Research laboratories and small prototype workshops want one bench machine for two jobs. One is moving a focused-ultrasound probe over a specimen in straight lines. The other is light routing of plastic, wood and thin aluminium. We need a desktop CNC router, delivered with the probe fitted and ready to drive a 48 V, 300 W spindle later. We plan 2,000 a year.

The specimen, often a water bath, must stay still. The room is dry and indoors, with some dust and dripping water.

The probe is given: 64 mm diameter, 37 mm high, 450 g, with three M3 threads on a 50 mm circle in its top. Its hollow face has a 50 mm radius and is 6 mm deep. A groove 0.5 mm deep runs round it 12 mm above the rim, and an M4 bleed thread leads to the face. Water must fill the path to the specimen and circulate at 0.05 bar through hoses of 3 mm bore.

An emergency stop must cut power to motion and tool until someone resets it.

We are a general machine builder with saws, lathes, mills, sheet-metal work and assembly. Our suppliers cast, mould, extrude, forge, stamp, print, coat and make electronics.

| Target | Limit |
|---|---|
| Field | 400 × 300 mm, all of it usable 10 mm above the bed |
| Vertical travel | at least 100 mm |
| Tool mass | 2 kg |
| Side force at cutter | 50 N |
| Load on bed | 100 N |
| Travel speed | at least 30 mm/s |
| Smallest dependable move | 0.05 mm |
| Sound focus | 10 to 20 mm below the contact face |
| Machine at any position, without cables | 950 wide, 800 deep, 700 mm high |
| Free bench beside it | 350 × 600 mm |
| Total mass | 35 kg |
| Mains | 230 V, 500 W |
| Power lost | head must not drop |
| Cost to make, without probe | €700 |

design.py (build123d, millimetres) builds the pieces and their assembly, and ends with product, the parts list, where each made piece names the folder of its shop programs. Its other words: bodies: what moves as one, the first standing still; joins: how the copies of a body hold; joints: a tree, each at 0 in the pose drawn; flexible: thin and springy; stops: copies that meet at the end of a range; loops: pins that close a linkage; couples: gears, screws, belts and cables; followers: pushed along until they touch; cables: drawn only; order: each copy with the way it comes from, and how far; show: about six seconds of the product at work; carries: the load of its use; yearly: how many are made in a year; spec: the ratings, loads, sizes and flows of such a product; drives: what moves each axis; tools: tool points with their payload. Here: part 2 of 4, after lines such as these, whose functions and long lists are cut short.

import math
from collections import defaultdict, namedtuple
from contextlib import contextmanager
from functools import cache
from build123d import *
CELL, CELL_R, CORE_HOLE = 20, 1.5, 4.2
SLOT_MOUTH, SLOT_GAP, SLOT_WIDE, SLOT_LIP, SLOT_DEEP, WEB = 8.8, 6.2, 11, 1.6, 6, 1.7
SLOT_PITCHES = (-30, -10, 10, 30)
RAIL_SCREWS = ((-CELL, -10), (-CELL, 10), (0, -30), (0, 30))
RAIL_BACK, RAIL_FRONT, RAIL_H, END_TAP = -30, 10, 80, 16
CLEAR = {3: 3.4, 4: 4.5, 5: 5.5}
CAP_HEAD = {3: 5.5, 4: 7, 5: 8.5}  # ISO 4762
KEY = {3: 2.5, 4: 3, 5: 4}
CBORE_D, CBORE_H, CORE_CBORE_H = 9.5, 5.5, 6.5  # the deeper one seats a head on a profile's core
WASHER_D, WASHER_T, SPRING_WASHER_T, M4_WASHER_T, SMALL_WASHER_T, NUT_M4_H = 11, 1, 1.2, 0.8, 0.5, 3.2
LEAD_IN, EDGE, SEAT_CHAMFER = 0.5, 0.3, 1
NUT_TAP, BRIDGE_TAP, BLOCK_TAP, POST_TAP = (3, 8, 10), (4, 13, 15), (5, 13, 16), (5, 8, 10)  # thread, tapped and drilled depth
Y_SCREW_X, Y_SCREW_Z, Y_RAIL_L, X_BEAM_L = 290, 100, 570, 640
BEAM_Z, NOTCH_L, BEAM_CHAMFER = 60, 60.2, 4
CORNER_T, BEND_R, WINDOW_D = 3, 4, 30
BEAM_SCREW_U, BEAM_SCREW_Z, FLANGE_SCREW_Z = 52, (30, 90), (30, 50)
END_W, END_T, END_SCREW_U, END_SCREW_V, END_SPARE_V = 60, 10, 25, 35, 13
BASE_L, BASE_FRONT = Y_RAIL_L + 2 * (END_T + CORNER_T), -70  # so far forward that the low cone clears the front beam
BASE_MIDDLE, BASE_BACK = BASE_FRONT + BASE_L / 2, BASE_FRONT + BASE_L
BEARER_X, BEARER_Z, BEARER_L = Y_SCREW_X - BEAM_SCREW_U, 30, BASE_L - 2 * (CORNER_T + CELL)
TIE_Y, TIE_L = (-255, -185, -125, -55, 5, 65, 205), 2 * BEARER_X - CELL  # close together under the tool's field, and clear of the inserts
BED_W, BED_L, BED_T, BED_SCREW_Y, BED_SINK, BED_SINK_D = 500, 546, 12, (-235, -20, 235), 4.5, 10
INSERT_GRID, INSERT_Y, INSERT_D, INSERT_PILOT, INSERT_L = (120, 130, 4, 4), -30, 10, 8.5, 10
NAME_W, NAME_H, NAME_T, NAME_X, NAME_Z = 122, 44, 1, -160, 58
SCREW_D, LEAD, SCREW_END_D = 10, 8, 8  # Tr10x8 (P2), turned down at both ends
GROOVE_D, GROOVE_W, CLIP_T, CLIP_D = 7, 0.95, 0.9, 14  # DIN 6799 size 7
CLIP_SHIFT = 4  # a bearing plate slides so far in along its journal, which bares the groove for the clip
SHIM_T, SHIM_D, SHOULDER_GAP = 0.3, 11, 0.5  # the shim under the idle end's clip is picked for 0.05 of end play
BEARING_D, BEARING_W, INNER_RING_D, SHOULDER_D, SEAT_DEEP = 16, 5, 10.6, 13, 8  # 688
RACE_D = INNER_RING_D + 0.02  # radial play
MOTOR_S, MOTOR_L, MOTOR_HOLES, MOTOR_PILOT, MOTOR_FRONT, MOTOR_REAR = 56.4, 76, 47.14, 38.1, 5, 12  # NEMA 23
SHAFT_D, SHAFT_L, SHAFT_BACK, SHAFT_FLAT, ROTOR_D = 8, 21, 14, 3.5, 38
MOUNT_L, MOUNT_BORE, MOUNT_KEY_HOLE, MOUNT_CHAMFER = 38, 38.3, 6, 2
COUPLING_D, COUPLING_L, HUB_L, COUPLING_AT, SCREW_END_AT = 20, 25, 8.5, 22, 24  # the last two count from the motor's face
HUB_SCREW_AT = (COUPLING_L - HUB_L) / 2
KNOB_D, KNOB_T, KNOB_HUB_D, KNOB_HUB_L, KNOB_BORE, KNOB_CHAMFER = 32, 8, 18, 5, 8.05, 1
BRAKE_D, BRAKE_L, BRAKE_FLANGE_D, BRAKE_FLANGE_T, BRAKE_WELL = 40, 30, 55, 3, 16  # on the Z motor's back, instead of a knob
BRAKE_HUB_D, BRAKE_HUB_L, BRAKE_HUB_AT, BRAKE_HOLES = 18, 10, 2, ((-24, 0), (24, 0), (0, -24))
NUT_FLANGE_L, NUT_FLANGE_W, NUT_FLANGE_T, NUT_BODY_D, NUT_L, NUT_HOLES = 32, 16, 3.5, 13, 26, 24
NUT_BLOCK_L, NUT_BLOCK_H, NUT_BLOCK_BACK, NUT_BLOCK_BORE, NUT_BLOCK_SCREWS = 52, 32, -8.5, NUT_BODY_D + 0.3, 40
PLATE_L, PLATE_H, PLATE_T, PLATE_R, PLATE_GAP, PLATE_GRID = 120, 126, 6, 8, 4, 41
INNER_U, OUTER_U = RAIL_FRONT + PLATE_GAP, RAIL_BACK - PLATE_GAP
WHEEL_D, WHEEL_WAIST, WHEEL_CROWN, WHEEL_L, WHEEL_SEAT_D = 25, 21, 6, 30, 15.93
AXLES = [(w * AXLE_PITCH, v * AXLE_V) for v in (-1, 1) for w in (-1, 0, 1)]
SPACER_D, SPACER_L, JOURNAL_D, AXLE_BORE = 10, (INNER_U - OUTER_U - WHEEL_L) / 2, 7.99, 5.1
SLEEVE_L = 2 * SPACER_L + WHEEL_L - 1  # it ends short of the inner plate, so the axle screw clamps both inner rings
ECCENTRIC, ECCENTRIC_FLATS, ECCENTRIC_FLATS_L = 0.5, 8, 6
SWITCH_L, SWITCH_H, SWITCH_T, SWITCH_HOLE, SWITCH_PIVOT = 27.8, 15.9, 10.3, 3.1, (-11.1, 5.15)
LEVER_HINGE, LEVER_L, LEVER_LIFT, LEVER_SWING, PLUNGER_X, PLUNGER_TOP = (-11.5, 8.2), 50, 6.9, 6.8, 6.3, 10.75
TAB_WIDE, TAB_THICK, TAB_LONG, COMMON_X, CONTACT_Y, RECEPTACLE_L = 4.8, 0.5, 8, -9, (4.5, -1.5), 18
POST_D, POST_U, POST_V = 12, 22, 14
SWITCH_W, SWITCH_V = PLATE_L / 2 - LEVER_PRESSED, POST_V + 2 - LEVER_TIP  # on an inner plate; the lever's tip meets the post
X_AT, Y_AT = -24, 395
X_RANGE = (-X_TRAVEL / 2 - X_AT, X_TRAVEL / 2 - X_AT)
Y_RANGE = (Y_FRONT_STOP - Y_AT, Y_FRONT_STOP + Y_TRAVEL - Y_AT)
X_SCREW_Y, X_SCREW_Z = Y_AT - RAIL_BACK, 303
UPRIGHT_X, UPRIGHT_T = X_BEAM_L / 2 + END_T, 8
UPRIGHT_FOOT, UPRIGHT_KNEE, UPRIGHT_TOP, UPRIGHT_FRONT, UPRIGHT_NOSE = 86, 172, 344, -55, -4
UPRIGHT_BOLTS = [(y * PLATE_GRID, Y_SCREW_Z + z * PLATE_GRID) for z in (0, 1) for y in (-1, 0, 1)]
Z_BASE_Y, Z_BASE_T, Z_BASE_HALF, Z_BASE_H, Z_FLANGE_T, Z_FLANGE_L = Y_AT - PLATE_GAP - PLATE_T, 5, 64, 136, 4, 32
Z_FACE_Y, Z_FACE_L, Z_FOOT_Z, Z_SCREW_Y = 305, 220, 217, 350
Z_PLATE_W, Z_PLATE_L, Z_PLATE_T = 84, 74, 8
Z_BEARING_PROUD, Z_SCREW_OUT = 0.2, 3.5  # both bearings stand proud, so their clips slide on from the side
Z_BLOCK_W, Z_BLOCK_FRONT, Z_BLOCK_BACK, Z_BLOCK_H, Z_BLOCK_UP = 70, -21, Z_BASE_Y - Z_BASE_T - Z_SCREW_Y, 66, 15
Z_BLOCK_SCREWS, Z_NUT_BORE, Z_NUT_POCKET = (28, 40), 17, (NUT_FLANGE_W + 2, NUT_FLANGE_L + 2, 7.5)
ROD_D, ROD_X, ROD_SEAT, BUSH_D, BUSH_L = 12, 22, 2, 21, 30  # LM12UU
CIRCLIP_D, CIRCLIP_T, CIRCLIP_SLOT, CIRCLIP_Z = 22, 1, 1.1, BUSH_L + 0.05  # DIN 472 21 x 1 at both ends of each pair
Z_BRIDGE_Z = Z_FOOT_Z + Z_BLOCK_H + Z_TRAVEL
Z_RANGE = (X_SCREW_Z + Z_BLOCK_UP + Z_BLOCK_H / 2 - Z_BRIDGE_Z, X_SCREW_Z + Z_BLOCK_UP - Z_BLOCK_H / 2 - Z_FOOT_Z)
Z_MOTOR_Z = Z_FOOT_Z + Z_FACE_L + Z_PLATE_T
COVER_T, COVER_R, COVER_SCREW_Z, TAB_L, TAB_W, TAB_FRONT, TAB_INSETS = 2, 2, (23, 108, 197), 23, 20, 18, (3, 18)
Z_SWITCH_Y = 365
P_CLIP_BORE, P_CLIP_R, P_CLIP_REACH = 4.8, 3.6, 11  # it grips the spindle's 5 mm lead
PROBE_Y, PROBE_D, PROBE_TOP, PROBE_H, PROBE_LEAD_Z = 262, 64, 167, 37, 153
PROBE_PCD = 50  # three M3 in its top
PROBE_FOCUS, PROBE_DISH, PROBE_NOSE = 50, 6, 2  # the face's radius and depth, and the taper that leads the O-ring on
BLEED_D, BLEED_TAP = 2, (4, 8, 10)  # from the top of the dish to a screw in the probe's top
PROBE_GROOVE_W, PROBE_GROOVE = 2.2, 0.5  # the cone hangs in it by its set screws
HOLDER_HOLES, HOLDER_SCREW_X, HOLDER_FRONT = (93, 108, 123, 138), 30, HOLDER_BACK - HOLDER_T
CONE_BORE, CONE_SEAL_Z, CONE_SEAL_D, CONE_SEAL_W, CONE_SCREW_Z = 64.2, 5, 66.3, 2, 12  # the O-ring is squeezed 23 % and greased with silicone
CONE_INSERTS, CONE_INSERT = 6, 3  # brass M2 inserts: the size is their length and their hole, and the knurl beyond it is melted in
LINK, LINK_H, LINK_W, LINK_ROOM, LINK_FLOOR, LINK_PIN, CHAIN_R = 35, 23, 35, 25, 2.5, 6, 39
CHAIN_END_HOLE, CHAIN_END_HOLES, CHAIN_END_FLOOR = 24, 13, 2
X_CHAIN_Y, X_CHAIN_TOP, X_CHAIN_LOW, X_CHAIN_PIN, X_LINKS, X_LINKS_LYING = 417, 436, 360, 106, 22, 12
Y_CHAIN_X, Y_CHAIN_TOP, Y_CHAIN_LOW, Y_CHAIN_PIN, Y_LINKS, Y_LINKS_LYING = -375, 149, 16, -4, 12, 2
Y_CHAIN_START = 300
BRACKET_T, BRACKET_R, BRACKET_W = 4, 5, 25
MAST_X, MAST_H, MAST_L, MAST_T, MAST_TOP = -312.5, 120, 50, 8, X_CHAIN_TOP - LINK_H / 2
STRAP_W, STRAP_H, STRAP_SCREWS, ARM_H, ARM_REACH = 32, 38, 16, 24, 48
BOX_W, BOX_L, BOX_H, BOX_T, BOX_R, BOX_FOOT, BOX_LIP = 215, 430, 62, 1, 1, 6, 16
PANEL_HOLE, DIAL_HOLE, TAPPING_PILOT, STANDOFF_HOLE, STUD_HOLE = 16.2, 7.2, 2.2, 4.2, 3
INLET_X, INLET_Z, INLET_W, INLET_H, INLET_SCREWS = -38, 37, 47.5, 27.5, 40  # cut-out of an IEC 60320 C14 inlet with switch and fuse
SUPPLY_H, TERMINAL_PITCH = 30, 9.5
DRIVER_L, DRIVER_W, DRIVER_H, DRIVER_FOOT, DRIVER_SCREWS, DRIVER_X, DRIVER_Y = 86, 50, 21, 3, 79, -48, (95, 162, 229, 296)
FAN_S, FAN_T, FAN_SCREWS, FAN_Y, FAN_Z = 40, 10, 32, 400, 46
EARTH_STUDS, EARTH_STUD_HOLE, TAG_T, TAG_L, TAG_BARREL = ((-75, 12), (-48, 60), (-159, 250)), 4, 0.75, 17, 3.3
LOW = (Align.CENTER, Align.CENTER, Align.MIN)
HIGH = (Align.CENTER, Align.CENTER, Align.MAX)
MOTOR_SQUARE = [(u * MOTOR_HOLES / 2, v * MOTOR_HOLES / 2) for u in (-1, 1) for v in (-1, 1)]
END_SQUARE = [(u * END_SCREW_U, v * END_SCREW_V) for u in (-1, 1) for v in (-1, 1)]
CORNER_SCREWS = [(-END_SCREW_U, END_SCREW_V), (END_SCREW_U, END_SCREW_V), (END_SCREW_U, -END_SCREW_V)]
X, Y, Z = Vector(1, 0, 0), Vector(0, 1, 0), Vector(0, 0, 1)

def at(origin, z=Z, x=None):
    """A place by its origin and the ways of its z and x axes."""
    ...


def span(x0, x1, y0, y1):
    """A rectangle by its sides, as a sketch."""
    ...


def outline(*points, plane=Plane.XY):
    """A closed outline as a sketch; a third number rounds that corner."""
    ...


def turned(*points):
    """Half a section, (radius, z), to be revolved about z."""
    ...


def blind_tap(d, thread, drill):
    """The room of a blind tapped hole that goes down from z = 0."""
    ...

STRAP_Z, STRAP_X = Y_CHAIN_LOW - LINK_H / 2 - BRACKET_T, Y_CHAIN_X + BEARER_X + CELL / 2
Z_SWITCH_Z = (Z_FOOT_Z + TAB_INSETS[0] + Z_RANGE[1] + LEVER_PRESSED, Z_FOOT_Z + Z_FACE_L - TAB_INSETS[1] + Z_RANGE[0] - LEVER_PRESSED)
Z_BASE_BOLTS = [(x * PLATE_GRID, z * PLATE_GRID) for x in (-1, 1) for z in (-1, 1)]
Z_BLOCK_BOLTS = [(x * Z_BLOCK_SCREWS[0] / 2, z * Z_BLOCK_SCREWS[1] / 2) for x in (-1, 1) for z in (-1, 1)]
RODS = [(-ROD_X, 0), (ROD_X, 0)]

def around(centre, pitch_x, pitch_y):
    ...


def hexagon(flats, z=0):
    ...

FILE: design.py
def screw(head, d, length, key, key_deep):
    """A screw from its head's half section, with a plain shank down to -length and a socket."""
    top = head[-1][1]
    with BuildPart() as part:
        revolve(turned((0, -length), (0.4 * d, -length), (d / 2, 0.1 * d - length), *head, (0, top)), Axis.Z)
        extrude(hexagon(key, top), key_deep, dir=-Z, mode=Mode.SUBTRACT)
    return part.part


def make_cap_screw(d, length):
    r = CAP_HEAD[d] / 2
    return screw([(d / 2, 0), (r, 0), (r, 0.9 * d), (r - 0.08 * d, d)], d, length, KEY[d], 0.55 * d)


def make_washer_screw(length):
    """An M5 cap screw with captive flat and spring washers; z = 0 lies under the washer."""
    under, r = WASHER_T + SPRING_WASHER_T, CAP_HEAD[5] / 2
    head = [(2.5, 0), (WASHER_D / 2, 0), (WASHER_D / 2, WASHER_T), (r + 0.3, WASHER_T), (r + 0.3, under), (r, under), (r, under + 4.5), (r - 0.4, under + 5)]
    return screw(head, 5, length - under, KEY[5], 2.75)


def make_sunk_screw(d, length):
    return screw([(d / 2, -0.62 * d), (1.12 * d, 0)], d, length, (d + 1) / 2, 0.44 * d)


def make_button_screw(d, length):
    r, high = 0.95 * d, 0.55 * d
    return screw([(d / 2, 0), (r, 0), (r, 0.15 * high), (0.9 * r, 0.4 * high), (0.4 * r, high)], d, length, KEY[d] - d / 6, 0.6 * high)


def make_set_screw(d, length):
    return screw([(d / 2, 0)], d, length, d / 2, 0.45 * d)


def make_tapping_screw(length):
    with BuildPart() as part:
        revolve(turned((0, -length), (1.45, 2 - length), (1.45, 0), (2.8, 0), (2.8, 1), (1.6, 2.4), (0, 2.4)), Axis.Z)
        with Locations((0, 0, 2.4)):
            Box(2.8, 0.7, 1.4, align=HIGH, mode=Mode.SUBTRACT)
            Box(0.7, 2.8, 1.4, align=HIGH, mode=Mode.SUBTRACT)
    return part.part


def make_nut(d, flats, high):
    with BuildPart() as nut:
        extrude(hexagon(flats), high)
        Hole(d / 2)
    return nut.part


def make_lock_nut():
    with BuildPart() as nut:
        extrude(hexagon(5.5), 2.4)
        Cylinder(2.6, 4, align=LOW)
        Hole(1.5)
    return nut.part


def make_ring(bore, outside, high):
    with BuildPart() as ring:
        Cylinder(outside / 2, high, align=LOW)
        if bore:
            Hole(bore / 2)
    return ring.part


def make_foot():
    with BuildPart() as foot:
        Cylinder(10, BOX_FOOT, align=HIGH)
    return foot.part


def make_slot_nut():
    """Its shoulders bear under the slot's lips, z = 0; the slot runs along x, and a sprung ball presses on its floor."""
    with BuildPart() as nut:
        extrude(outline((-4.5, 0), (-4.5, -2), (-3, -3.5), (3, -3.5), (4.5, -2), (4.5, 0), plane=Plane.YZ.offset(-4)), 11.5, dir=X)
        with Locations((-4, 0)):
            Box(11.5, 5.8, 1.3, align=(Align.MIN, Align.CENTER, Align.MIN))
        with Locations((5.3, 0, SLOT_LIP - SLOT_DEEP + 1.5)):
            Sphere(1.5)
        Hole(2.5)
    return nut.part


def make_bed_insert():
    with BuildPart() as insert:
        Cylinder(INSERT_D / 2, INSERT_L, align=HIGH)
        Hole(3)
        extrude(hexagon(6.1), 2.5, dir=-Z, mode=Mode.SUBTRACT)
    return insert.part


def make_brass_insert():
    with BuildPart() as insert:
        Cylinder(CONE_INSERT / 2, CONE_INSERT, align=HIGH)
        Hole(1)
    return insert.part


def make_e_clip():
    with BuildPart() as clip:
        with BuildSketch():
            Circle(CLIP_D / 2)
            Circle(GROOVE_D / 2, mode=Mode.SUBTRACT)
            Polygon((0, -2.9), (2.5, -2.9), (CLIP_D, -4), (CLIP_D, 4), (2.5, 2.9), (0, 2.9), align=None, mode=Mode.SUBTRACT)
            for start in (100, 205):  # reliefs between its three lugs
                add(SlotArc(CenterArc((0, 0), GROOVE_D / 2, start + 10, 35), 2, mode=Mode.PRIVATE), mode=Mode.SUBTRACT)
        extrude(amount=CLIP_T)
    return clip.part


def make_circlip():
    """As sprung into its groove; the gap is at -y."""
    r = CIRCLIP_D / 2
    with BuildPart() as ring:
        with BuildSketch():
            Circle(r)
            with Locations((0, -0.5)):
                Circle(r - 1.9, mode=Mode.SUBTRACT)
            with PolarLocations(r - 2.1, 2, -120, 60, endpoint=True):
                Circle(2.05)
                Circle(1, mode=Mode.SUBTRACT)
            Rectangle(5, CIRCLIP_D, align=(Align.CENTER, Align.MAX), mode=Mode.SUBTRACT)
        extrude(amount=CIRCLIP_T)
    return ring.part


def make_earth_tag():
    """A ring terminal on z = 0, for one wire, which leaves at +x."""
    with BuildPart() as tag:
        with BuildSketch():
            Circle(4)
            add(span(0, 8, -1.4, 1.4))
            Circle(2.15, mode=Mode.SUBTRACT)
        extrude(amount=TAG_T)
        with Locations(at((TAG_L, 0, TAG_BARREL / 2), -X)):
            Cylinder(TAG_BARREL / 2 + 0.4, 10, align=LOW)
    return tag.part


def make_cable_clip():
    """A nylon P-clip: its foot lies on z = 0, the cable runs along y."""
    with BuildPart() as clip:
        with BuildSketch(Plane.XZ):
            with Locations((P_CLIP_REACH, P_CLIP_R)):
                Circle(P_CLIP_R)
                Circle(P_CLIP_BORE / 2, mode=Mode.SUBTRACT)
            add(span(-5, 9, 0, 1.5))
        extrude(amount=5, both=True)
        Hole(CLEAR[5] / 2)
    return clip.part


# ---------------------------------------------------------------- bought: drive parts

def make_outer_ring():
    with BuildPart() as ring:
        revolve(turned((RACE_D / 2, 0.3), (7, 0.3), (7, 0), (BEARING_D / 2, 0), (BEARING_D / 2, BEARING_W), (7, BEARING_W), (7, BEARING_W - 0.3), (RACE_D / 2, BEARING_W - 0.3)), Axis.Z)
    return ring.part


def motor_slice(top, tall):
    """A length of the motor's body, with its corners cut away for the screws' heads."""
    with BuildPart() as block:
        with BuildSketch(Plane.XY.offset(top)):
            Rectangle(MOTOR_S, MOTOR_S)
            with PolarLocations(MOTOR_HOLES / math.sqrt(2) + 10, 4, 45):
                SlotCenterToCenter(20, 9.6, mode=Mode.SUBTRACT)
            with GridLocations(MOTOR_S, MOTOR_S, 2, 2):
                RectangleRounded(18.8, 18.8, 4.8, mode=Mode.SUBTRACT)
        extrude(amount=-tall)
    return block.part


def make_motor_flange():
    with BuildPart() as flange:
        with BuildSketch():
            RectangleRounded(MOTOR_S, MOTOR_S, 4)
            with Locations(*MOTOR_SQUARE):
                Circle(2.55, mode=Mode.SUBTRACT)
        extrude(amount=-MOTOR_FRONT)
        add(motor_slice(-MOTOR_FRONT, MOTOR_REAR - MOTOR_FRONT))
        Cylinder(MOTOR_PILOT / 2, 1.6, align=LOW)
        Hole(SHAFT_D / 2 + 0.05)
    return flange.part


def make_motor_stator():
    with BuildPart() as stator:
        add(motor_slice(-MOTOR_REAR, MOTOR_L - 2 * MOTOR_REAR))
        Hole(ROTOR_D / 2 + 0.3)
    return stator.part


def make_motor_cap():
    """The leads leave through a grommet at +y."""
    with BuildPart() as cap:
        add(motor_slice(MOTOR_REAR - MOTOR_L, MOTOR_REAR))
        Hole(SHAFT_D / 2 + 0.05)
        with Locations(*[at((*spot, -MOTOR_L), -Z) for spot in BRAKE_HOLES]):
            add(blind_tap(*NUT_TAP), mode=Mode.SUBTRACT)
        with Locations(at((0, MOTOR_S / 2, MOTOR_REAR / 2 - MOTOR_L), Y)):
            Box(10, 8, 3, align=LOW)
    return cap.part


def make_motor_rotor():
    with BuildPart() as rotor:
        with Locations((0, 0, SHAFT_L)):
            Cylinder(SHAFT_D / 2, SHAFT_L + MOTOR_L + SHAFT_BACK, align=HIGH)
        chamfer(rotor.edges().filter_by(GeomType.CIRCLE), LEAD_IN)
        with Locations((0, 0, -MOTOR_L / 2)):
            Cylinder(ROTOR_D / 2, MOTOR_L - 2 * MOTOR_REAR - 0.4)
        with Locations((0, SHAFT_FLAT + 1, SHAFT_L), (0, SHAFT_FLAT + 1, -MOTOR_L - SHAFT_BACK - 4)):
            Box(SHAFT_D, 2, 30, mode=Mode.SUBTRACT)
    return rotor.part


def make_brake():
    """It is screwed to a motor's back, z = 0, over its hub."""
    with BuildPart() as brake:
        Cylinder(BRAKE_FLANGE_D / 2, BRAKE_FLANGE_T, align=LOW)
        Cylinder(BRAKE_D / 2, BRAKE_L, align=LOW)
        Cylinder(BRAKE_HUB_D / 2 + 0.5, BRAKE_WELL, align=LOW, mode=Mode.SUBTRACT)
        with Locations(*BRAKE_HOLES):
            Hole(CLEAR[3] / 2)
    return brake.part


def make_brake_hub():
    with BuildPart() as hub:
        Cylinder(BRAKE_HUB_D / 2, BRAKE_HUB_L, align=LOW)
        Hole(KNOB_BORE / 2)
        with Locations(at((0, BRAKE_HUB_D / 2, BRAKE_HUB_L / 2), Y)):
            Hole(2, BRAKE_HUB_D / 2)
    return hub.part


def jaws(start):
    """Two opposite jaws of a coupling, as a sketch."""
    with BuildSketch() as sketch:
        with PolarLocations(0, 2, start):
            Polygon((0, 0), (COUPLING_D, -7), (COUPLING_D, 7), align=None)
        Circle(COUPLING_D / 2, mode=Mode.INTERSECT)
        Circle(5.5, mode=Mode.SUBTRACT)
    return sketch.sketch


def make_coupling_hub():
    """The coupling's middle is z = 0."""
    gap = COUPLING_L / 2 - HUB_L
    with BuildPart() as hub:
        with Locations((0, 0, gap)):
            Cylinder(COUPLING_D / 2, HUB_L, align=LOW)
        extrude(Plane.XY.offset(gap) * jaws(45), 2 * gap - 0.5, dir=-Z)
        Hole(SHAFT_D / 2 + 0.01)
        with Locations(at((0, COUPLING_D / 2, HUB_SCREW_AT), Y)):
            Hole(2, COUPLING_D / 2)
    return hub.part


def make_coupling_spider():
    gap = COUPLING_L / 2 - HUB_L
    with BuildPart() as spider:
        Cylinder(COUPLING_D / 2 - 0.2, 2 * gap)
        Hole(SHAFT_D / 2 + 0.2)
        for start in (45, 135):
            extrude(jaws(start), gap, both=True, mode=Mode.SUBTRACT)
    return spider.part


def make_lead_screw(length, idle, driven, gap):
    """Its idle end is z = 0; idle and driven are the outer faces of its two bearings, and the thread ends a gap short of each."""
    with BuildPart() as rod:
        Cylinder(SCREW_END_D / 2, length, align=LOW)
        chamfer(rod.edges().filter_by(GeomType.CIRCLE), LEAD_IN)
        with Locations((0, 0, idle + BEARING_W + gap)):
            Cylinder(SCREW_D / 2, driven - idle - 2 * (BEARING_W + gap), align=LOW)
        with Locations((0, 0, idle - SHIM_T - GROOVE_W), (0, 0, driven)):
            add(make_ring(GROOVE_D, SCREW_D, GROOVE_W), mode=Mode.SUBTRACT)
    return rod.part


def make_channel_screw(rail, wall):
    """For a channel of this length, whose motor stands behind a wall of this thickness."""
    over, sunk = rail + 2 * END_T, SEAT_DEEP - BEARING_W
    return make_lead_screw(over + wall + MOUNT_L - SCREW_END_AT, sunk, over - sunk, CLIP_SHIFT + SHOULDER_GAP)


Z_SCREW_LOW = Z_FOOT_Z - Z_PLATE_T - Z_SCREW_OUT


def make_z_screw():
    return make_lead_screw(Z_MOTOR_Z - SCREW_END_AT - Z_SCREW_LOW, Z_SCREW_OUT - Z_BEARING_PROUD, Z_BRIDGE_Z + END_T + Z_BEARING_PROUD - Z_SCREW_LOW, SHOULDER_GAP)


def make_lead_nut():
    """A flange nut with a second nut that its spring pushes along two dogs."""
    with BuildPart() as nut:
        with BuildSketch():
            SlotOverall(NUT_FLANGE_L, NUT_FLANGE_W, rotation=90)
            with GridLocations(0, NUT_HOLES, 1, 2):
                Circle(CLEAR[3] / 2, mode=Mode.SUBTRACT)
        extrude(amount=NUT_FLANGE_T)
        with Locations((0, 0, -2)):
            Cylinder(NUT_BODY_D / 2, NUT_L + 2, align=LOW)
        with Locations((0, 0, NUT_L)):
            Cylinder(NUT_FLANGE_W / 2, 2.5, align=HIGH)
        with Locations((0, 0, NUT_L / 2)), GridLocations(0, 10, 1, 2):
            Box(NUT_BODY_D + 1, 5, 1.5, mode=Mode.SUBTRACT)
        Hole(SCREW_D / 2 + 0.05)
    return nut.part


def make_nut_spring(wire):
    coils, low, high = 6, NUT_FLANGE_T, NUT_L - 2.5
    with BuildPart() as spring:
        with BuildLine() as coil:
            Helix((high - low - wire) / coils, high - low - wire, (NUT_BODY_D + wire) / 2 + 0.2, center=(0, 0, low + wire / 2))
        with BuildSketch(Plane(coil.line @ 0, z_dir=coil.line % 0)):
            Circle(wire / 2)
        sweep(is_frenet=True)
    return spring.part


ROD_L = Z_BRIDGE_Z - Z_FOOT_Z + 2 * ROD_SEAT


def make_guide_rod():
    with BuildPart() as rod:
        Cylinder(ROD_D / 2, ROD_L, align=LOW)
        chamfer(rod.edges().filter_by(GeomType.CIRCLE), LEAD_IN)
        with Locations(at((0, 0, 0), -Z), at((0, 0, ROD_L))):
            add(blind_tap(5, 16, 19), mode=Mode.SUBTRACT)
    return rod.part


def make_ball_bush():
    with BuildPart() as bush:
        add(make_ring(ROD_D + 0.04, BUSH_D, BUSH_L))
        chamfer([e for e in bush.edges().filter_by(GeomType.CIRCLE) if e.radius > ROD_D / 2 + 1], 0.4)
        with Locations((0, 0, 3.5), (0, 0, BUSH_L - 4.8)):
            add(make_ring(BUSH_D - 1, BUSH_D + 2, 1.3), mode=Mode.SUBTRACT)
    return bush.part


COMMON_TAB, *CONTACT_TABS = [at((COMMON_X, -SWITCH_H / 2, SWITCH_T / 2), -Y, X), *[at((SWITCH_L / 2, y, SWITCH_T / 2), X, Y) for y in CONTACT_Y]]
SWITCH_HOLES = [tuple(end * c for c in SWITCH_PIVOT) for end in (1, -1)]


def make_switch_case():
    """It lies on z = 0, the lever at +y. The contact tab next to the lever is the normally closed one."""
    hinge = (*LEVER_HINGE, SWITCH_T / 2)
    with BuildPart() as case:
        with BuildSketch():
            RectangleRounded(SWITCH_L, SWITCH_H, 1)
        extrude(amount=SWITCH_T)
        with Locations(*[(*LEVER_HINGE, z) for z in (1.2, SWITCH_T - 1.2)]):
            Box(3, 1.9, 2.4)
        with Locations(hinge):
            Cylinder(0.8, SWITCH_T - 2, mode=Mode.SUBTRACT)
        with Locations(*SWITCH_HOLES):
            Hole(SWITCH_HOLE / 2)
        with Locations(at((PLUNGER_X, SWITCH_H / 2, SWITCH_T / 2), Y)):
            Hole(2, 6)
        with Locations(COMMON_TAB, *CONTACT_TABS):
            Box(TAB_THICK, TAB_WIDE, TAB_LONG, align=LOW)
    return case.part


def make_switch_lever():
    with BuildPart() as lever:
        with Locations(Location((*LEVER_HINGE, SWITCH_T / 2), (0, 0, LEVER_LIFT))):
            Cylinder(0.7, SWITCH_T - 2.2)
            with Locations((LEVER_L / 2, 0.65, 0)):
                Box(LEVER_L, 0.5, 4.4)
        with Locations(at((PLUNGER_X, PLUNGER_TOP + 0.1, SWITCH_T / 2), Y)):
            Cylinder(1.5, 4, align=HIGH)
    return lever.part


def make_receptacle():
    """It is pushed over a tab that stands on z = 0."""
    with BuildPart() as sleeve:
        with BuildSketch(Plane.XY.offset(0.5)):
            RectangleRounded(3.6, 7, 1.2)
        extrude(amount=TAB_LONG + 1)
        with Locations((0, 0, TAB_LONG)):
            Cylinder(1.7, RECEPTACLE_L - TAB_LONG, align=LOW)
        Box(TAB_THICK - 0.02, TAB_WIDE, TAB_LONG, align=LOW, mode=Mode.SUBTRACT)
    return sleeve.part


def chain_cheeks(fork, tongue):
    """The sides of a chain link from its pin at the origin along x: an outer fork at one end, an inner tongue with pins at the other."""
    half, lane, r = LINK_W / 2, (LINK_W + LINK_ROOM) / 4, LINK_H / 2
    with BuildPart() as cheeks:
        extrude(Plane.XZ * outline((0, -r), (LINK, -r), (LINK, r), (0, r)), half, both=True)
        with Locations(*[at((x, 0, 0), Y) for x, used in ((0, fork), (LINK, tongue)) if used]):
            Cylinder(r, LINK_W)
        Box(4 * LINK, LINK_ROOM, 2 * LINK_H, mode=Mode.SUBTRACT)
        if fork:
            Box(LINK_H + 0.6, 2 * lane + 0.3, 2 * LINK_H, mode=Mode.SUBTRACT)
            with Locations(at((0, 0, 0), Y)):
                Hole(LINK_PIN / 2 + 0.1)
        if tongue:
            with Locations((LINK, half, 0), (LINK, -half, 0)):
                Box(LINK_H + 0.6, 2 * (half - lane) + 0.3, 2 * LINK_H, mode=Mode.SUBTRACT)
            with Locations(at((LINK, half - 1.6, 0), Y), at((LINK, 1.6 - half, 0), Y)):
                Cylinder(LINK_PIN / 2, 3)
    return cheeks.part


def make_chain_link():
    """The chain bends toward -z; its outer side is closed."""
    r = LINK_H / 2
    with BuildPart() as link:
        add(chain_cheeks(True, True))
        with Locations((LINK / 2, 0, r)):
            Box(LINK - 1.2, LINK_ROOM - 0.4, LINK_FLOOR, align=HIGH)
            Box(LINK - LINK_H - 0.6, LINK_ROOM, LINK_FLOOR, align=HIGH)
        with Locations((LINK / 2, 0, -r)):
            Box(LINK - LINK_H - 0.6, LINK_ROOM, LINK_FLOOR, align=LOW)
    return link.part


def make_chain_end(fork):
    """An end link, with a floor at -z that takes two screws."""
    hole = CHAIN_END_HOLE if fork else LINK - CHAIN_END_HOLE
    with BuildPart() as end:
        add(chain_cheeks(fork, not fork))
        with Locations((hole, 0, -LINK_H / 2)):
            Box(2 * (LINK - CHAIN_END_HOLE), LINK_ROOM, CHAIN_END_FLOOR, align=LOW)
            with GridLocations(0, CHAIN_END_HOLES, 1, 2):
                Hole(CLEAR[4] / 2)
    return end.part


def make_probe():
    """A focused transducer with a central bore: its top is z = 0, its face a hollow sphere, its lead leaves at +x."""
    r = PROBE_D / 2
    with BuildPart() as probe:
        revolve(turned((0, 0), (r - LEAD_IN, 0), (r, -LEAD_IN), (r, PROBE_NOSE - PROBE_H), (r - LEAD_IN, -PROBE_H), (0, -PROBE_H)), Axis.Z)
        with Locations((0, 0, PROBE_DISH - PROBE_H - PROBE_FOCUS)):
            Sphere(PROBE_FOCUS, mode=Mode.SUBTRACT)
        with Locations((0, 0, CONE_SCREW_Z - PROBE_H - PROBE_GROOVE_W / 2)):
            add(make_ring(PROBE_D - 2 * PROBE_GROOVE, PROBE_D + 2, PROBE_GROOVE_W), mode=Mode.SUBTRACT)
        add(blind_tap(*BLEED_TAP), mode=Mode.SUBTRACT)
        Hole(BLEED_D / 2)
        with PolarLocations(PROBE_PCD / 2, 3, -90):
            add(blind_tap(3, 8, 10), mode=Mode.SUBTRACT)
        with Locations(at((PROBE_D / 2 - 2, 0, PROBE_LEAD_Z - PROBE_TOP), X)):
            Cylinder(4.5, 14, align=LOW)
    return probe.part


def make_cone_seal():
    with BuildPart() as seal:
        Torus(PROBE_D / 2 + 0.75, 0.75)
    return seal.part


# ---------------------------------------------------------------- bought: electrics

def make_supply(supply):
    """An enclosed supply standing on z = 0, with its terminals on a step at -y."""
    front = -supply.long / 2
    with BuildPart() as case:
        Box(supply.wide, supply.long, SUPPLY_H, align=LOW)
        with Locations((0, front, 8)):
            Box(supply.wide - 3, 34, SUPPLY_H, align=LOW, mode=Mode.SUBTRACT)
        with Locations((0, front + 8, 8)):
            Box(supply.terminals * TERMINAL_PITCH + 1.5, 12, 12, align=LOW)
        with Locations((0, front + 8, 20)), GridLocations(TERMINAL_PITCH, 0, supply.terminals, 1):
            Box(8, 12, 4, align=HIGH, mode=Mode.SUBTRACT)
        with Locations((0, 10, SUPPLY_H)), GridLocations(9, supply.long / 3, 8, 2):
            Box(4, supply.long / 4, 1, align=HIGH, mode=Mode.SUBTRACT)
        with Locations(*[at((x, y, 0), -Z) for x, y in around((0, 0), *supply.pitches)]):
            add(blind_tap(supply.thread, supply.screw_in + 1.5, supply.screw_in + 2), mode=Mode.SUBTRACT)
    return case.part


def make_stepper_driver():
    """It lies on its heat sink; the plug-in terminals face +y."""
    with BuildPart() as driver:
        Box(DRIVER_L, DRIVER_W, DRIVER_FOOT, align=LOW)
        with Locations((0, -4, 0)):
            Box(DRIVER_L - 18, DRIVER_W - 8, DRIVER_H, align=LOW)
        with Locations((-15, DRIVER_W / 2 - 4, DRIVER_FOOT), (21, DRIVER_W / 2 - 4, DRIVER_FOOT)):
            Box(26, 8, 11, align=LOW)
        with GridLocations(DRIVER_SCREWS, 0, 2, 1):
            Hole(CLEAR[3] / 2)
    return driver.part


def make_fan():
    with BuildPart() as fan:
        with BuildSketch():
            RectangleRounded(FAN_S, FAN_S, 3)
            Circle(FAN_S / 2 - 1, mode=Mode.SUBTRACT)
            Circle(10)
            with GridLocations(FAN_SCREWS, FAN_SCREWS, 2, 2):
                Circle(TAPPING_PILOT / 2 + 0.05, mode=Mode.SUBTRACT)
        extrude(amount=FAN_T)
        with PolarLocations(14.5, 4):
            Box(10, 2, 1.5, align=LOW)
        with PolarLocations(13.8, 7), Locations(Location((0, 0, 6), (40, 0, 0))):
            Box(8.4, 8, 0.8)
    return fan.part


INLET_WELL_X, INLET_ROCKER_X, INLET_T, INLET_DEEP, ROCKER_TILT = -13.5, 14, 3, 24, 9
INLET_TABS = {"live": (-15.5, -7), "neutral": (-15.5, 7), "earth": (-11.5, 0), "live in": (10.5, -4), "neutral in": (10.5, 4), "live out": (17.5, -4), "neutral out": (17.5, 4)}


def make_mains_inlet():
    """The panel's face is z = 0; the fuse drawer lies between the well and the switch."""
    x, y = INLET_W / 2 + 2, INLET_H / 2 + 1.75
    with BuildPart() as inlet:
        extrude(outline((-x, -y, 2), (0, -y - 10, 5), (x, -y, 2), (x, y, 2), (0, y + 10, 5), (-x, y, 2)), INLET_T, dir=Z)
        with BuildSketch():
            RectangleRounded(INLET_W - 0.4, INLET_H - 0.4, 2.3)
        extrude(amount=-INLET_DEEP)
        with Locations(*[(u, v, -INLET_DEEP) for u, v in INLET_TABS.values()]):
            Box(4.8, 0.8, 8, align=HIGH)
        with BuildSketch(Plane.XY.offset(INLET_T)):
            Rectangle(8, 24)
            Rectangle(7, 23, mode=Mode.SUBTRACT)
        extrude(amount=-1.5, mode=Mode.SUBTRACT)
        with Locations((INLET_WELL_X, 0, INLET_T)):
            Box(16.4, 24.4, 17, align=HIGH, mode=Mode.SUBTRACT)
        with Locations((INLET_ROCKER_X, 0, INLET_T)):
            Box(13, 19.2, 9, align=HIGH, mode=Mode.SUBTRACT)
        with Locations((0, 0, INLET_T)), GridLocations(0, INLET_SCREWS, 1, 2):
            CounterSinkHole(CLEAR[3] / 2, 1.12 * 3, counter_sink_angle=90)
    return inlet.part


def make_mains_rocker():
    """It rocks about x."""
    with BuildPart() as rocker:
        extrude(outline((-8.8, 3.2), (0, 1.8), (8.8, 3.2), (8.2, -3), (-8.2, -3), plane=Plane.YZ), 6.3, both=True)
        with Locations(at((0, 0, 0), X)):
            Cylinder(1, 13)
    return rocker.part


def make_cord_socket():
    """IEC 60320 C13."""
    with BuildPart() as socket:
        Box(24, 16, 17, align=HIGH)
        with BuildSketch():
            RectangleRounded(27, 20, 3)
        with BuildSketch(Plane.XY.offset(30)):
            RectangleRounded(18, 15, 4)
        loft()
        Cylinder(5, 42, align=LOW)
    return socket.part


WALL_PLUG_D, WALL_PLUG_L = 39.5, 62


def make_wall_plug():  # CEE 7/7
    """The cord leaves at z = 0, and the pins point to +z."""
    r, rim = WALL_PLUG_D / 2, WALL_PLUG_L - 17.5
    with BuildPart() as plug:
        revolve(turned((0, 0), (4.5, 0), (6, 24), (10, 24), (r, rim - 3), (r, rim), (18.4, rim), (18.4, WALL_PLUG_L), (0, WALL_PLUG_L)), Axis.Z)
        with Locations((0, 0, WALL_PLUG_L)):
            with GridLocations(19, 0, 2, 1):
                Cylinder(2.4, 19, align=LOW)
            with GridLocations(0, 36.4, 1, 2):
                Box(9, 6, WALL_PLUG_L - rim, align=HIGH, mode=Mode.SUBTRACT)
    return plug.part


def make_revolved(*points):
    with BuildPart() as part:
        revolve(turned(*points), Axis.Z)
    return part.part


def make_gx_socket():
    return make_revolved((0, -14), (5, -14), (5, -8), (8, -8), (8, 0), (9.5, 0), (9.5, 2), (8, 2), (8, 8), (6.3, 8), (6.3, 0), (0, 0))


def make_gx_plug():
    return make_revolved((0, 0.2), (6.2, 0.2), (6.2, 8), (8, 8), (8, 2.5), (9.2, 2.5), (9.2, 11), (7.5, 11), (7.5, 26), (5.5, 29), (5.5, 36), (0, 36))


def make_probe_plug():
    return make_revolved((0, 0), (4, 0), (4, 12), (5.5, 12), (5.5, 16), (7, 16), (7, 28), (4, 28), (4, 22), (0, 22))


def make_hose_coupling():
    return make_revolved((1, 0), (2.25, 0), (2.25, 6), (5, 6), (5, 16), (2, 16), (2, 19), (1, 19))


def make_push_button():
    return make_revolved((0, -28), (6.5, -28), (6.5, -20), (8, -20), (8, 0), (9.5, 0), (8.8, 1.6), (7.05, 1.6), (7.05, -6), (0, -6))


def make_button_cap():
    return make_revolved((0, -4), (7, -4), (7, 1.8), (0, 1.8))


def make_stop_body():
    return make_revolved((0, -32), (7.5, -32), (7.5, -14), (8, -14), (8, 0), (9.5, 0), (9.5, 12), (5.05, 12), (5.05, -4), (0, -4))


def make_stop_head():
    return make_revolved((0, -1), (5, -1), (5, 15), (12.5, 15), (12.5, 19), (11, 21), (0, 22))


def make_dial_pot():
    return make_revolved((0, -10), (8.5, -10), (8.5, -BOX_T), (3.5, -BOX_T), (3.5, 5), (3.05, 5), (3.05, -4), (0, -4))


def make_dial_knob():
    with BuildPart() as knob:
        revolve(turned((0, 6), (7, 6), (7, 1), (14, 1), (14, 3), (9.5, 7), (8.5, 22, 1), (0, 22)), Axis.Z)
        with Locations((0, 0, 8)), PolarLocations(10.5, 8):
            Cylinder(2.2, 15, align=LOW, mode=Mode.SUBTRACT)
        with Locations((0, 0, 6)):
            Cylinder(3, 10, align=LOW, mode=Mode.SUBTRACT)
    return knob.part


def make_usb_plug(wide, high, nose):
    """The lead leaves at +z."""
    with BuildPart() as plug:
        with BuildSketch():
            RectangleRounded(wide, high, 2)
        extrude(amount=22)
        Cylinder(3, 30, align=LOW)
        Box(wide - 4, high - 3.5, nose, align=HIGH)
    return plug.part


def make_lead_plug():
    with BuildPart() as plug:
        Box(10, 10, 24)
        with Locations((0, 6, 0)):
            Box(4, 2, 12)
    return plug.part


# ---------------------------------------------------------------- where each copy goes, and in which order

places, bodies = defaultdict(list), defaultdict(list, frame=[])
joins, joints, couples, stops, followers, loops, drives, order, cables = ([] for _ in range(9))
benches = [order]
SPEED, THRUST, PEAK_THRUST = 33, {"x": 100, "y": 100, "z": 160}, 400  # mm/s; N from 0.6 and 1.3 N m on an 8 mm lead at 40 %, the first less what the nut springs take


def point(place, *p):
    return (place * Pos(*p)).position


def way(place, v):
    return point(place, *v) - place.position


def put(piece, body, *where):
    """Places copies of a piece on a body, and gives their names."""
    names = []
    for place in where:
        places[piece].append(place)
        names.append(f"{piece}-{len(places[piece])}")
    bodies[body] += names
    return names


def step(names, side=None, travel=30, **more):
    benches[-1].append({"put": names, **({"from": side, "travel": travel} if side is not None else {}), **more})
    return names


def fit(piece, body, *where, side=Z, travel=30):
    """Places copies as one step; they come from this side of their own axes."""
    return step(put(piece, body, *where), way(where[0], side), travel)


def with_washers(screw, washer, body, *seats, t=WASHER_T, travel=30):
    fit(washer, body, *seats)
    fit(screw, body, *[seat * Pos(0, 0, t) for seat in seats], travel=travel)


def start(piece, body, place):
    return step(put(piece, body, place))


@contextmanager
def group(name):
    """What is built aside, to be fitted as one."""
    benches.append([])
    yield ["@" + name]
    order.append({"group": name, "steps": benches.pop()})


def joint(name, kind, on, place, axis=Z, **more):
    joints.append({"name": name, "type": kind, "on": on, "moves": more.pop("moves", name), "at": place.position, "axis": way(place, axis), **more})


def slot_nuts(body, faces, end, travel):
    """Sprung slot nuts under these places on a profile's face; x runs along the slot, and they come from that end of it."""
    return fit("Slot nut", body, *[face * Pos(0, 0, -SLOT_LIP) for face in faces], side=X * end, travel=travel)


def bearing(place, housing, outer_body, inner_body):
    outer, inner = put("Bearing outer ring", outer_body, place), put("Bearing inner ring", inner_body, place)
    joins.append([*outer, *housing, "press"])
    return step(outer + inner, way(place, Z), 20)


def e_clip(place, screw, body, idle, in_the_way=()):
    """On a bearing's outer face, from the side; at the idle end a shim goes under it. A plate that hides the groove is pushed in meanwhile."""
    if idle:
        fit("Shim", body, place, travel=8)
        place *= Pos(0, 0, SHIM_T)
    aside = {"aside": {copy: way(place, -Z * CLIP_SHIFT) for copy in in_the_way}} if in_the_way else {}
    joins.append([*step(put("E-clip", body, place), way(place, -X), 12, **aside), *screw, "snap"])

def limit_switch(name, body, place, flipped, wall, set_from_behind=False):
    """Gives the lever's copy. Flipped, the switch lies on its other broad side."""
    side, top = (-Z, 0) if flipped else (Z, SWITCH_T)
    case, lever = put("Switch case", body, place), put("Switch lever", name, place)
    step(case + lever, way(place, side), 15)
    pivot, front = (place * at((x, y, top), side) for x, y in SWITCH_HOLES)
    behind = front * at((0, 0, -SWITCH_T - wall), -Z)
    fit("Cap screw M3x16", body, pivot, travel=20)
    if set_from_behind:
        with_washers("Cap screw M3x20", "Washer M3", body, behind, t=SMALL_WASHER_T)
        fit("Lock nut M3", body, front, travel=10)
    else:
        fit("Cap screw M3x25", body, front)
        step(put("Washer M3", body, behind), path=[way(behind, Z * 10), way(place, -X * 40)])  # from the side, clear of the lead nut's spring, then on to the screw
        fit("Lock nut M3", body, behind * Pos(0, 0, SMALL_WASHER_T))
    joint(name, "hinge", body, place * Pos(*LEVER_HINGE, SWITCH_T / 2), -Z, range=[0, LEVER_SWING])
    switches[name] = case, place
    return lever


def lead_nut(body, place, side, piece="Lead nut", spring="Nut spring"):
    nut = put(piece, body, place)
    step(nut + put(spring, body, place), way(place, side), 40)
    fit("Cap screw M3x10", body, *[place * at((0, y * NUT_HOLES / 2, NUT_FLANGE_T * (side.Z > 0)), side) for y in (-1, 1)])
    return nut


def coupling_hub(body, place, shaft):
    """Its set screw goes in with thread locker, as do the knobs', the brake hub's, the lead nuts' and the axle screws."""
    hub = fit("Coupling hub", body, place, side=-Z)
    fit("Set screw M4x5", body, place * at((0, shaft + 5, HUB_SCREW_AT), Y), travel=8)
    return hub


def motor(name, body, face, bolt):
    """A motor with its coupling and its knob, or on Z its brake, plugged on to the hub of a lead screw. Gives stator and rotor."""
    turns, middle = f"{name} screw", face * Pos(0, 0, COUPLING_AT)
    with group(f"{name} motor") as unit:
        stator, rotor = put("Motor stator", body, face), put("Motor rotor", turns, face)
        step(stator + rotor + put("Motor flange", body, face) + put("Motor cap", body, face))
        if name == "z":
            back = face * at((0, 0, -MOTOR_L), -Z, -X)
            hub = back * Pos(0, 0, BRAKE_HUB_AT)
            fit("Brake hub", turns, hub)
            fit("Set screw M4x5", turns, hub * at((0, SHAFT_FLAT + 5, BRAKE_HUB_L / 2), Y), travel=8)
            fit("Brake", body, back)
            fit("Cap screw M3x10", body, *[back * Pos(*spot, BRAKE_FLANGE_T) for spot in BRAKE_HOLES])
        else:
            knob = face * at((0, 0, -MOTOR_L - 1 - KNOB_HUB_L), -Z, -X)
            fit("Hand knob", turns, knob)
            fit("Set screw M4x12", turns, knob * at((0, SHAFT_FLAT + 12, KNOB_T / 2), Y), travel=15)
        coupling_hub(turns, middle * Rot(0, 180, 0), SHAFT_FLAT)
        fit("Coupling spider", turns, middle)
    step(unit, way(face, -Z), 40)
    fit(bolt, body, *[face * at((u, v, -MOTOR_FRONT), -Z) for u, v in MOTOR_SQUARE], travel=90)
    motors[name] = face
    return stator + rotor


def turn_screw(name, axis, body, place, screw, nut, hand):
    """The lead screw's own hinge, which follows its axis."""
    joint(f"{name} screw", "hinge", body, place)
    couples.append({"follows": f"{name} screw", "drive": axis, "ratio": hand * 360 / LEAD, "between": screw + nut, "unit": True})


def wheel(name, body, axle, eccentric):
    """A double wheel on two bearings and one sleeve. The axle's z = 0 lies on the outer plate."""
    foot = axle * Pos(ECCENTRIC * eccentric, 0, 0)
    hub = foot * Pos(0, 0, SPACER_L)
    with group(name) as unit:
        tyre = start("Wheel", name, hub)
        bearing(hub * at((0, 0, BEARING_W), -Z), tyre, name, body)
        fit("Eccentric" if eccentric else "Axle sleeve", body, foot, side=-Z, travel=SLEEVE_L)
        fit("Distance tube", body, hub * Pos(0, 0, BEARING_W), travel=SLEEVE_L)
        bearing(hub * Pos(0, 0, WHEEL_L - BEARING_W), tyre, name, body)
        fit("Wheel spacer", body, hub * Pos(0, 0, WHEEL_L))
    joint(name, "hinge", body, hub)
    return unit, tyre


def channel_axis(name, axis, frame, rail_piece, length, along, fixed, moving, with_switches):
    """A C-channel with its carriage, lead screw and bearing plates. frame: x out of the channel, z toward the motor."""
    car, down, turns = frame * Pos(0, 0, along), -round(way(frame, Y).Z), f"{name} screw"
    hang = down if axis == "y" else -down  # the switches' levers point down on Y, and up on X, where the chain arm is above them
    inner, outer = car * at((INNER_U + PLATE_T, 0, 0), X, -Z * hang), car * at((OUTER_U - PLATE_T, 0, 0), -X, Z)
    wheels = [wheel(f"{name} wheel {k + 1}", moving, car * at((OUTER_U, v, w), X, Z), v * down > 0) for k, (w, v) in enumerate(AXLES)]
    with group(f"{name} nut plate") as nut_plate:
        start("Nut block", moving, car)
        nut = lead_nut(moving, car * at((0, 0, -NUT_BLOCK_L / 2), -Z), Z)
        plate = fit("Inner plate", moving, inner)
        fit("Black sunk screw M5x12", moving, *[inner * Pos(w * NUT_BLOCK_SCREWS / 2, 0, 0) for w in (-1, 1)])
        levers = [limit_switch(f"{axis} limit {k + 1}", moving, car * at((INNER_U + PLATE_T + SWITCH_T * (w != hang), hang * SWITCH_V, w * SWITCH_W), X * w * hang, Y * hang), w != hang, PLATE_T)
                  for k, w in enumerate((-1, 1)) if with_switches]
    ends, units, posts = [frame * at((0, 0, w * (length / 2 + END_T)), Z * w) for w in (-1, 1)], [], []
    for k, (end, w) in enumerate(zip(ends, (-1, 1))):
        with group(f"{name} end {k + 1}") as unit:
            housing, spot = start("Bearing plate", fixed, end), end * Pos(POST_U, w * hang * POST_V, 0)
            rings = bearing(end * Pos(0, 0, -SEAT_DEEP), housing, fixed, turns)
            posts.append(fit(("Long stop post", "Short stop post")[k] if axis == "y" else "Stop post", fixed, spot * Pos(0, 0, -END_T), side=-Z))
            units.append((unit, housing + rings + posts[-1] + fit("Sunk screw M5x16", fixed, spot)))
    with group(f"{name} drive") as drive:  # it gets its clips off the rail, where the plates can still slide inward
        step(nut_plate)
        screw = fit(f"{axis.upper()} lead screw", turns, frame * Pos(0, 0, -length / 2 - END_T), travel=length)
        for end, (unit, parts) in zip(ends, units):
            step(unit, way(end, Z), 80)
            e_clip(end * Pos(0, 0, BEARING_W - SEAT_DEEP), screw, turns, end is ends[0], parts)
    with group(f"{name} rail") as track:
        rail = start(rail_piece, fixed, frame)
        if axis == "x":
            slot_nuts(fixed, [at((MAST_X, Y_AT, X_SCREW_Z + v), -Y) for v in SLOT_PITCHES[2:]], -1, 20)
    with group(f"{name} axis") as module:
        start("Outer plate", moving, outer)
        for unit, _ in wheels:
            step(unit, way(frame, X), 20)
        step(track, way(frame, -Z), length / 2 - along + PLATE_L)
        step(drive, way(frame, X), 70)
        fit("Sunk screw M5x60", moving, *[inner * Pos(w, v, 0) for w, v in AXLES], travel=70)
        for end in ends:
            fit("Cap screw M5x16", fixed, *[end * Pos(u, v, -CBORE_H) for u, v in RAIL_SCREWS])
    sense = round(way(frame, Z).dot(X + Y))
    turn_screw(name, axis, fixed, frame, screw, nut, -sense)
    couples.extend({"follows": f"{name} wheel {k + 1}", "drive": axis, "between": tyre + rail, "friction": True} for k, (_, tyre) in enumerate(wheels))
    followers.extend({"joint": f"{axis} limit {k + 1}", "between": lever + post, "toward": -1} for k, (lever, post) in enumerate(zip(levers, posts)))
    stops.extend({"joint": axis, "at": limit, "between": plate + post} for limit, post in zip({"x": X_RANGE, "y": Y_RANGE}[axis][::sense], posts))
    return module


def channel_motor(name, body, frame, reach, bolt):
    """Coupling, mount and motor at the end of a channel; the motor's leads point down."""
    face = at(point(frame, 0, 0, reach + MOUNT_L), way(frame, -Z), way(frame, Z).cross(-Z))
    coupling_hub(f"{name} screw", face * Pos(0, 0, COUPLING_AT), SCREW_END_D / 2)
    fit("Motor mount", body, face, side=-Z, travel=45)
    return motor(name, body, face, bolt)


def root_of(f, low, high):
    for _ in range(30):
        middle = (low + high) / 2
        low, high = (middle, high) if f(middle) < 0 else (low, middle)
    return low


@cache
def chain_headings(end, links):
    """Each link's direction in a chain that runs straight from its fixed pin, turns at its radius, and comes back to the pin at end."""
    def laid(straight):
        sweep = math.atan2(end[1] - CHAIN_R, end[0] - straight) % math.tau + math.asin(CHAIN_R / math.dist((straight, CHAIN_R), end))

        def track(s):
            turn, rest = min(max(s - straight, 0) / CHAIN_R, sweep), max(s - straight - CHAIN_R * sweep, 0)
            return min(s, straight) + CHAIN_R * math.sin(turn) + rest * math.cos(turn), CHAIN_R * (1 - math.cos(turn)) + rest * math.sin(turn)
        run = [0]
        for _ in range(links):
            run.append(root_of(lambda s: math.dist(track(s), track(run[-1])) - LINK, run[-1], run[-1] + 2 * LINK))
        return [track(s) for s in run]
    pins = laid(root_of(lambda straight: laid(straight)[-1][0] - end[0], max(end[0], 0) + 1, links * LINK))
    return [math.degrees(math.atan2(b[1] - a[1], b[0] - a[0])) % 360 for a, b in zip(pins, pins[1:])]


def chain_bends(axis, travel=0):
    """The angle at each pin of a chain when its axis has moved so far."""
    first, last, run, across, links, _ = CHAINS[axis]
    reach = last - first + {"x": X, "y": Y}[axis] * travel
    headings = chain_headings((reach.dot(run), reach.dot(across)), links)
    return [b - a for a, b in zip([0, *headings], headings)]


def drag_chain(axis, fixed, moving):
    """Gives (body, place) of every link, the two ends included. The first links always lie still."""
    pin, last, run, across, _, lying = CHAINS[axis]
    name, hinge, body = f"{axis.upper()} chain", run.cross(across), fixed
    path = [(fixed, at(pin - run * LINK, Z, run))]
    before = fit(f"{name} fixed end", *path[0])
    for k, bend in enumerate(chain_bends(axis)):
        run, across = (v.rotate(Axis((0, 0, 0), hinge), bend) for v in (run, across))
        if k >= lying:
            joint(f"{axis} link {k + 1}", "hinge", body, Pos(pin), hinge, range=[round(-bend - 3), round(56 - bend)], limp=True)
            body = f"{axis} link {k + 1}"
        path.append((body, at(pin, -across, run)))
        link = step(put(f"{name} link", *path[-1]), in_place="opened")  # each fork is sprung over the pins before it
        if k < lying:
            joins.append([*link, *before, "linked"])  # pinned like the rest, but they never lift
        before = link
        pin = pin + run * LINK
    path.append((moving, at(last, Z, -CHAINS[axis][2])))
    step(put(f"{name} moving end", *path[-1]), in_place="opened")
    loops.append({"between": [body, moving], "at": last, "axis": hinge})
    for (body, end), hole in ((path[0], LINK - CHAIN_END_HOLE), (path[-1], CHAIN_END_HOLE)):
        seats = [end * Pos(hole, y * CHAIN_END_HOLES / 2, CHAIN_END_FLOOR - LINK_H / 2) for y in (-1, 1)]
        if (axis, body) == ("x", fixed):  # the upper run spans free from the mast, on its links' own stops
            with_washers("Button screw M4x10", "Washer M4", body, *seats, t=M4_WASHER_T, travel=25)
        else:
            fit("Button screw M4x6", body, *seats, travel=25)
    return path


CHAINS = {"x": (Vector(MAST_X + CHAIN_END_HOLE, X_CHAIN_Y, X_CHAIN_TOP), Vector(X_AT + X_CHAIN_PIN, X_CHAIN_Y, X_CHAIN_LOW), X, -Z, X_LINKS, X_LINKS_LYING),
          "y": (Vector(Y_CHAIN_X, Y_CHAIN_START, Y_CHAIN_LOW), Vector(Y_CHAIN_X, Y_AT + Y_CHAIN_PIN, Y_CHAIN_TOP), -Y, Z, Y_LINKS, Y_LINKS_LYING)}
switches, motors = {}, {}
joint("y", "slide", "frame", Pos(0, Y_AT, Y_SCREW_Z), Y, moves="gantry", range=Y_RANGE)
joint("x", "slide", "gantry", Pos(X_AT, X_SCREW_Y, X_SCREW_Z), X, moves="carriage", range=X_RANGE)
joint("z", "slide", "carriage", Pos(X_AT, Z_SCREW_Y, X_SCREW_Z), Z, moves="slide", range=Z_RANGE)

# The three channel axes are built first. Both Y carriages meet their posts together, which squares the gantry
Y_FRAMES = {name: at((side * Y_SCREW_X, BASE_MIDDLE, Y_SCREW_Z), Y, X * -side) for name, side in (("left", -1), ("right", 1))}
X_FRAME = at((0, X_SCREW_Y, X_SCREW_Z), -X, Y)
y_axes = [channel_axis(name, "y", frame, "Y rail", Y_RAIL_L, Y_AT - BASE_MIDDLE, "frame", "gantry", name == "left") for name, frame in Y_FRAMES.items()]
x_axis = channel_axis("beam", "x", X_FRAME, "X beam", X_BEAM_L, -X_AT, "gantry", "carriage", True)

# Base
STRAP = Pos(-BEARER_X - CELL / 2, Y_CHAIN_START + CHAIN_END_HOLE, STRAP_Z)
STRAP_BOLTS = [STRAP * at((0, y * STRAP_SCREWS / 2, BEARER_Z - STRAP_Z), -X) for y in (-1, 1)]
BED = Pos(0, BASE_MIDDLE, BEARER_Z + CELL / 2 + BED_T)
with group("bed frame") as bed_frame:
    fit("Bed tie", "frame", *[at((0, BASE_MIDDLE + y, BEARER_Z), X) for y in TIE_Y], side=Y)
    for side in (-1, 1):
        fit("Bed bearer", "frame", at((side * BEARER_X, BASE_MIDDLE, BEARER_Z), Y, X * side), side=X)
    for y in BED_SCREW_Y:
        slot_nuts("frame", [BED * at((x * BEARER_X, y, -BED_T), Z, Y) for x in (-1, 1)], 1, BEARER_L)
    for bolt in STRAP_BOLTS:
        slot_nuts("frame", [bolt], 1, BEARER_L / 2)
    for side in (-1, 1):
        fit("Cap screw M5x25", "frame", *[at((side * (BEARER_X + CELL / 2 - CORE_CBORE_H), BASE_MIDDLE + y, BEARER_Z), X * side) for y in TIE_Y], travel=40)
    fit("Chain strap", "frame", STRAP, side=-X)
    with_washers("Cap screw M5x10", "Washer M5", "frame", *[bolt * Pos(0, 0, BRACKET_T) for bolt in STRAP_BOLTS])
with group("base") as base:
    step(bed_frame)
    for piece, y, out in (("Front beam", BASE_FRONT + CORNER_T + CELL / 2, -Y), ("Rear beam", BASE_BACK - CORNER_T - CELL / 2, Y)):
        beam = fit(piece, "frame", at((0, y, BEAM_Z), out.cross(Z), out), side=X)
        for side in (-1, 1):
            slot_nuts("frame", [at(Vector(side * BEARER_X, y, BEAM_SCREW_Z[1]) + out * CELL / 2, out)], side, 40)
    joins.append([*fit("Nameplate", "frame", at((NAME_X, BASE_FRONT + CORNER_T, NAME_Z), -Y)), "Front beam-1", "glue"])
    for module in y_axes:
        step(module, Z, 100)
    for y, out in ((BASE_FRONT, -Y), (BASE_BACK, Y)):
        for side in (-1, 1):
            mirrored = side * out.Y < 0
            plate = at((side * Y_SCREW_X, y, 0), out, Z.cross(out))
            u = -1 if mirrored else 1
            fit("Mirrored corner plate" if mirrored else "Corner plate", "frame", plate, travel=40)
            fit("Washer screw M5x12", "frame", *[plate * Pos(u * a, Y_SCREW_Z + b, 0) for a, b in CORNER_SCREWS])
            fit("Washer screw M5x10", "frame", plate * Pos(u * BEAM_SCREW_U, BEAM_SCREW_Z[1], 0))
            fit("Washer screw M5x35", "frame", plate * Pos(u * BEAM_SCREW_U, BEAM_SCREW_Z[0], 0), travel=40)
            fit("Washer screw M5x16", "frame", *[plate * at((u * (RAIL_BACK - CORNER_T), z, -CORNER_T - CELL / 2), X * -u) for z in FLANGE_SCREW_Z])
step(base)
y_motors = [channel_motor(name, "frame", frame, BASE_L / 2, "Cap screw M5x55") for name, frame in Y_FRAMES.items()]
fit("Bed", "frame", BED, travel=150)
fit("Bed insert", "frame", *[BED * Pos(0, INSERT_Y, 0) * spot for spot in GridLocations(*INSERT_GRID)])
fit("Button screw M5x12", "frame", *[BED * Pos(x * BEARER_X, y, -BED_SINK) for x in (-1, 1) for y in BED_SCREW_Y])

# Gantry
for side in (-1, 1):
    wall = at((side * UPRIGHT_X + UPRIGHT_T * (side > 0), Y_AT, 0), X, Y)
    fit("Ledge", "gantry", at((side * (UPRIGHT_X + PLATE_T), Y_AT, UPRIGHT_FOOT), X * side, Y * side))
    fit("Washer screw M5x14", "gantry", *[at((side * (UPRIGHT_X + PLATE_T), Y_AT + w * PLATE_GRID, Y_SCREW_Z - PLATE_GRID), X * side) for w in (-1, 1)])
    fit("Upright", "gantry", wall, side=Z * side)
    fit("Washer screw M5x16", "gantry", *[at((side * (UPRIGHT_X + UPRIGHT_T), Y_AT + y, z), X * side) for y, z in UPRIGHT_BOLTS])
    if side < 0:
        step(x_axis, X, 40)
    fit("Washer screw M5x18", "gantry", *[at((side * (UPRIGHT_X + UPRIGHT_T), X_SCREW_Y + u, X_SCREW_Z + v), X * side) for u, v in END_SQUARE])
x_motor = channel_motor("beam", "gantry", X_FRAME, UPRIGHT_X + UPRIGHT_T, "Cap screw M5x60")

# Z axis
Z_CAR, Z_BRIDGE, Z_TOP = (Pos(X_AT, Z_SCREW_Y, z) for z in (X_SCREW_Z, Z_BRIDGE_Z + END_T, Z_MOTOR_Z))
Z_BLOCK, Z_FOOT = Z_CAR * Pos(0, 0, Z_BLOCK_UP), at((X_AT, Z_SCREW_Y, Z_FOOT_Z - Z_PLATE_T), -Z, -X)
PROBE, CONE = Pos(X_AT, PROBE_Y, PROBE_TOP), Pos(X_AT, PROBE_Y, PROBE_TOP - PROBE_H)
HOLDER_BOLTS = [at((X_AT + x * HOLDER_SCREW_X, Z_FACE_Y, PROBE_TOP + HOLDER_HOLES[0]), -Y, Z) for x in (-1, 1)]
COVER_BOLTS = {side: [at((X_AT + side * RAIL_H / 2, Z_FACE_Y + CELL / 2, Z_FOOT_Z + z), X * side, Z) for z in COVER_SCREW_Z] for side in (-1, 1)}
with group("z base") as z_base:
    start("Z base", "carriage", Z_CAR)
    z_levers = [limit_switch(f"z limit {k + 1}", "carriage", at((X_AT + Z_BASE_HALF - SWITCH_T * (k == 0), Z_SWITCH_Y, z), -X if k else X, -Y), k == 0, Z_FLANGE_T, True)
                for k, z in enumerate(Z_SWITCH_Z)]
    z_block = fit("Z block", "carriage", Z_BLOCK, side=-Y)
    fit("Sunk screw M5x16", "carriage", *[Z_BLOCK * at((x, Z_BLOCK_BACK + Z_BASE_T, z), Y) for x, z in Z_BLOCK_BOLTS])
    for end in (-Z, Z):
        fit("Ball bush", "carriage", *[Z_BLOCK * at(X * x, end) for x, _ in RODS], travel=40)
        joins += [[ring, *z_block, "snap"] for ring in fit("Circlip", "carriage", *[Z_BLOCK * at(X * x + end * CIRCLIP_Z, end) for x, _ in RODS], travel=10)]
    z_nut = lead_nut("carriage", Z_BLOCK * at((0, 0, Z_BLOCK_H / 2 - Z_NUT_POCKET[2] + NUT_FLANGE_T), -Z), -Z, "Z lead nut", "Z nut spring")
step(z_base, -Y, 40)
fit("Sunk screw M5x12", "carriage", *[Z_CAR * at((x, Z_BLOCK_BACK, z), -Y) for x, z in Z_BASE_BOLTS], travel=60)
fit("Guide rod", "slide", *[Pos(X_AT + x, Z_SCREW_Y, Z_FOOT_Z - ROD_SEAT) for x, _ in RODS], travel=ROD_L)
z_screw = fit("Z lead screw", "z screw", Pos(X_AT, Z_SCREW_Y, Z_SCREW_LOW), travel=Z_FACE_L)
z_ends = []
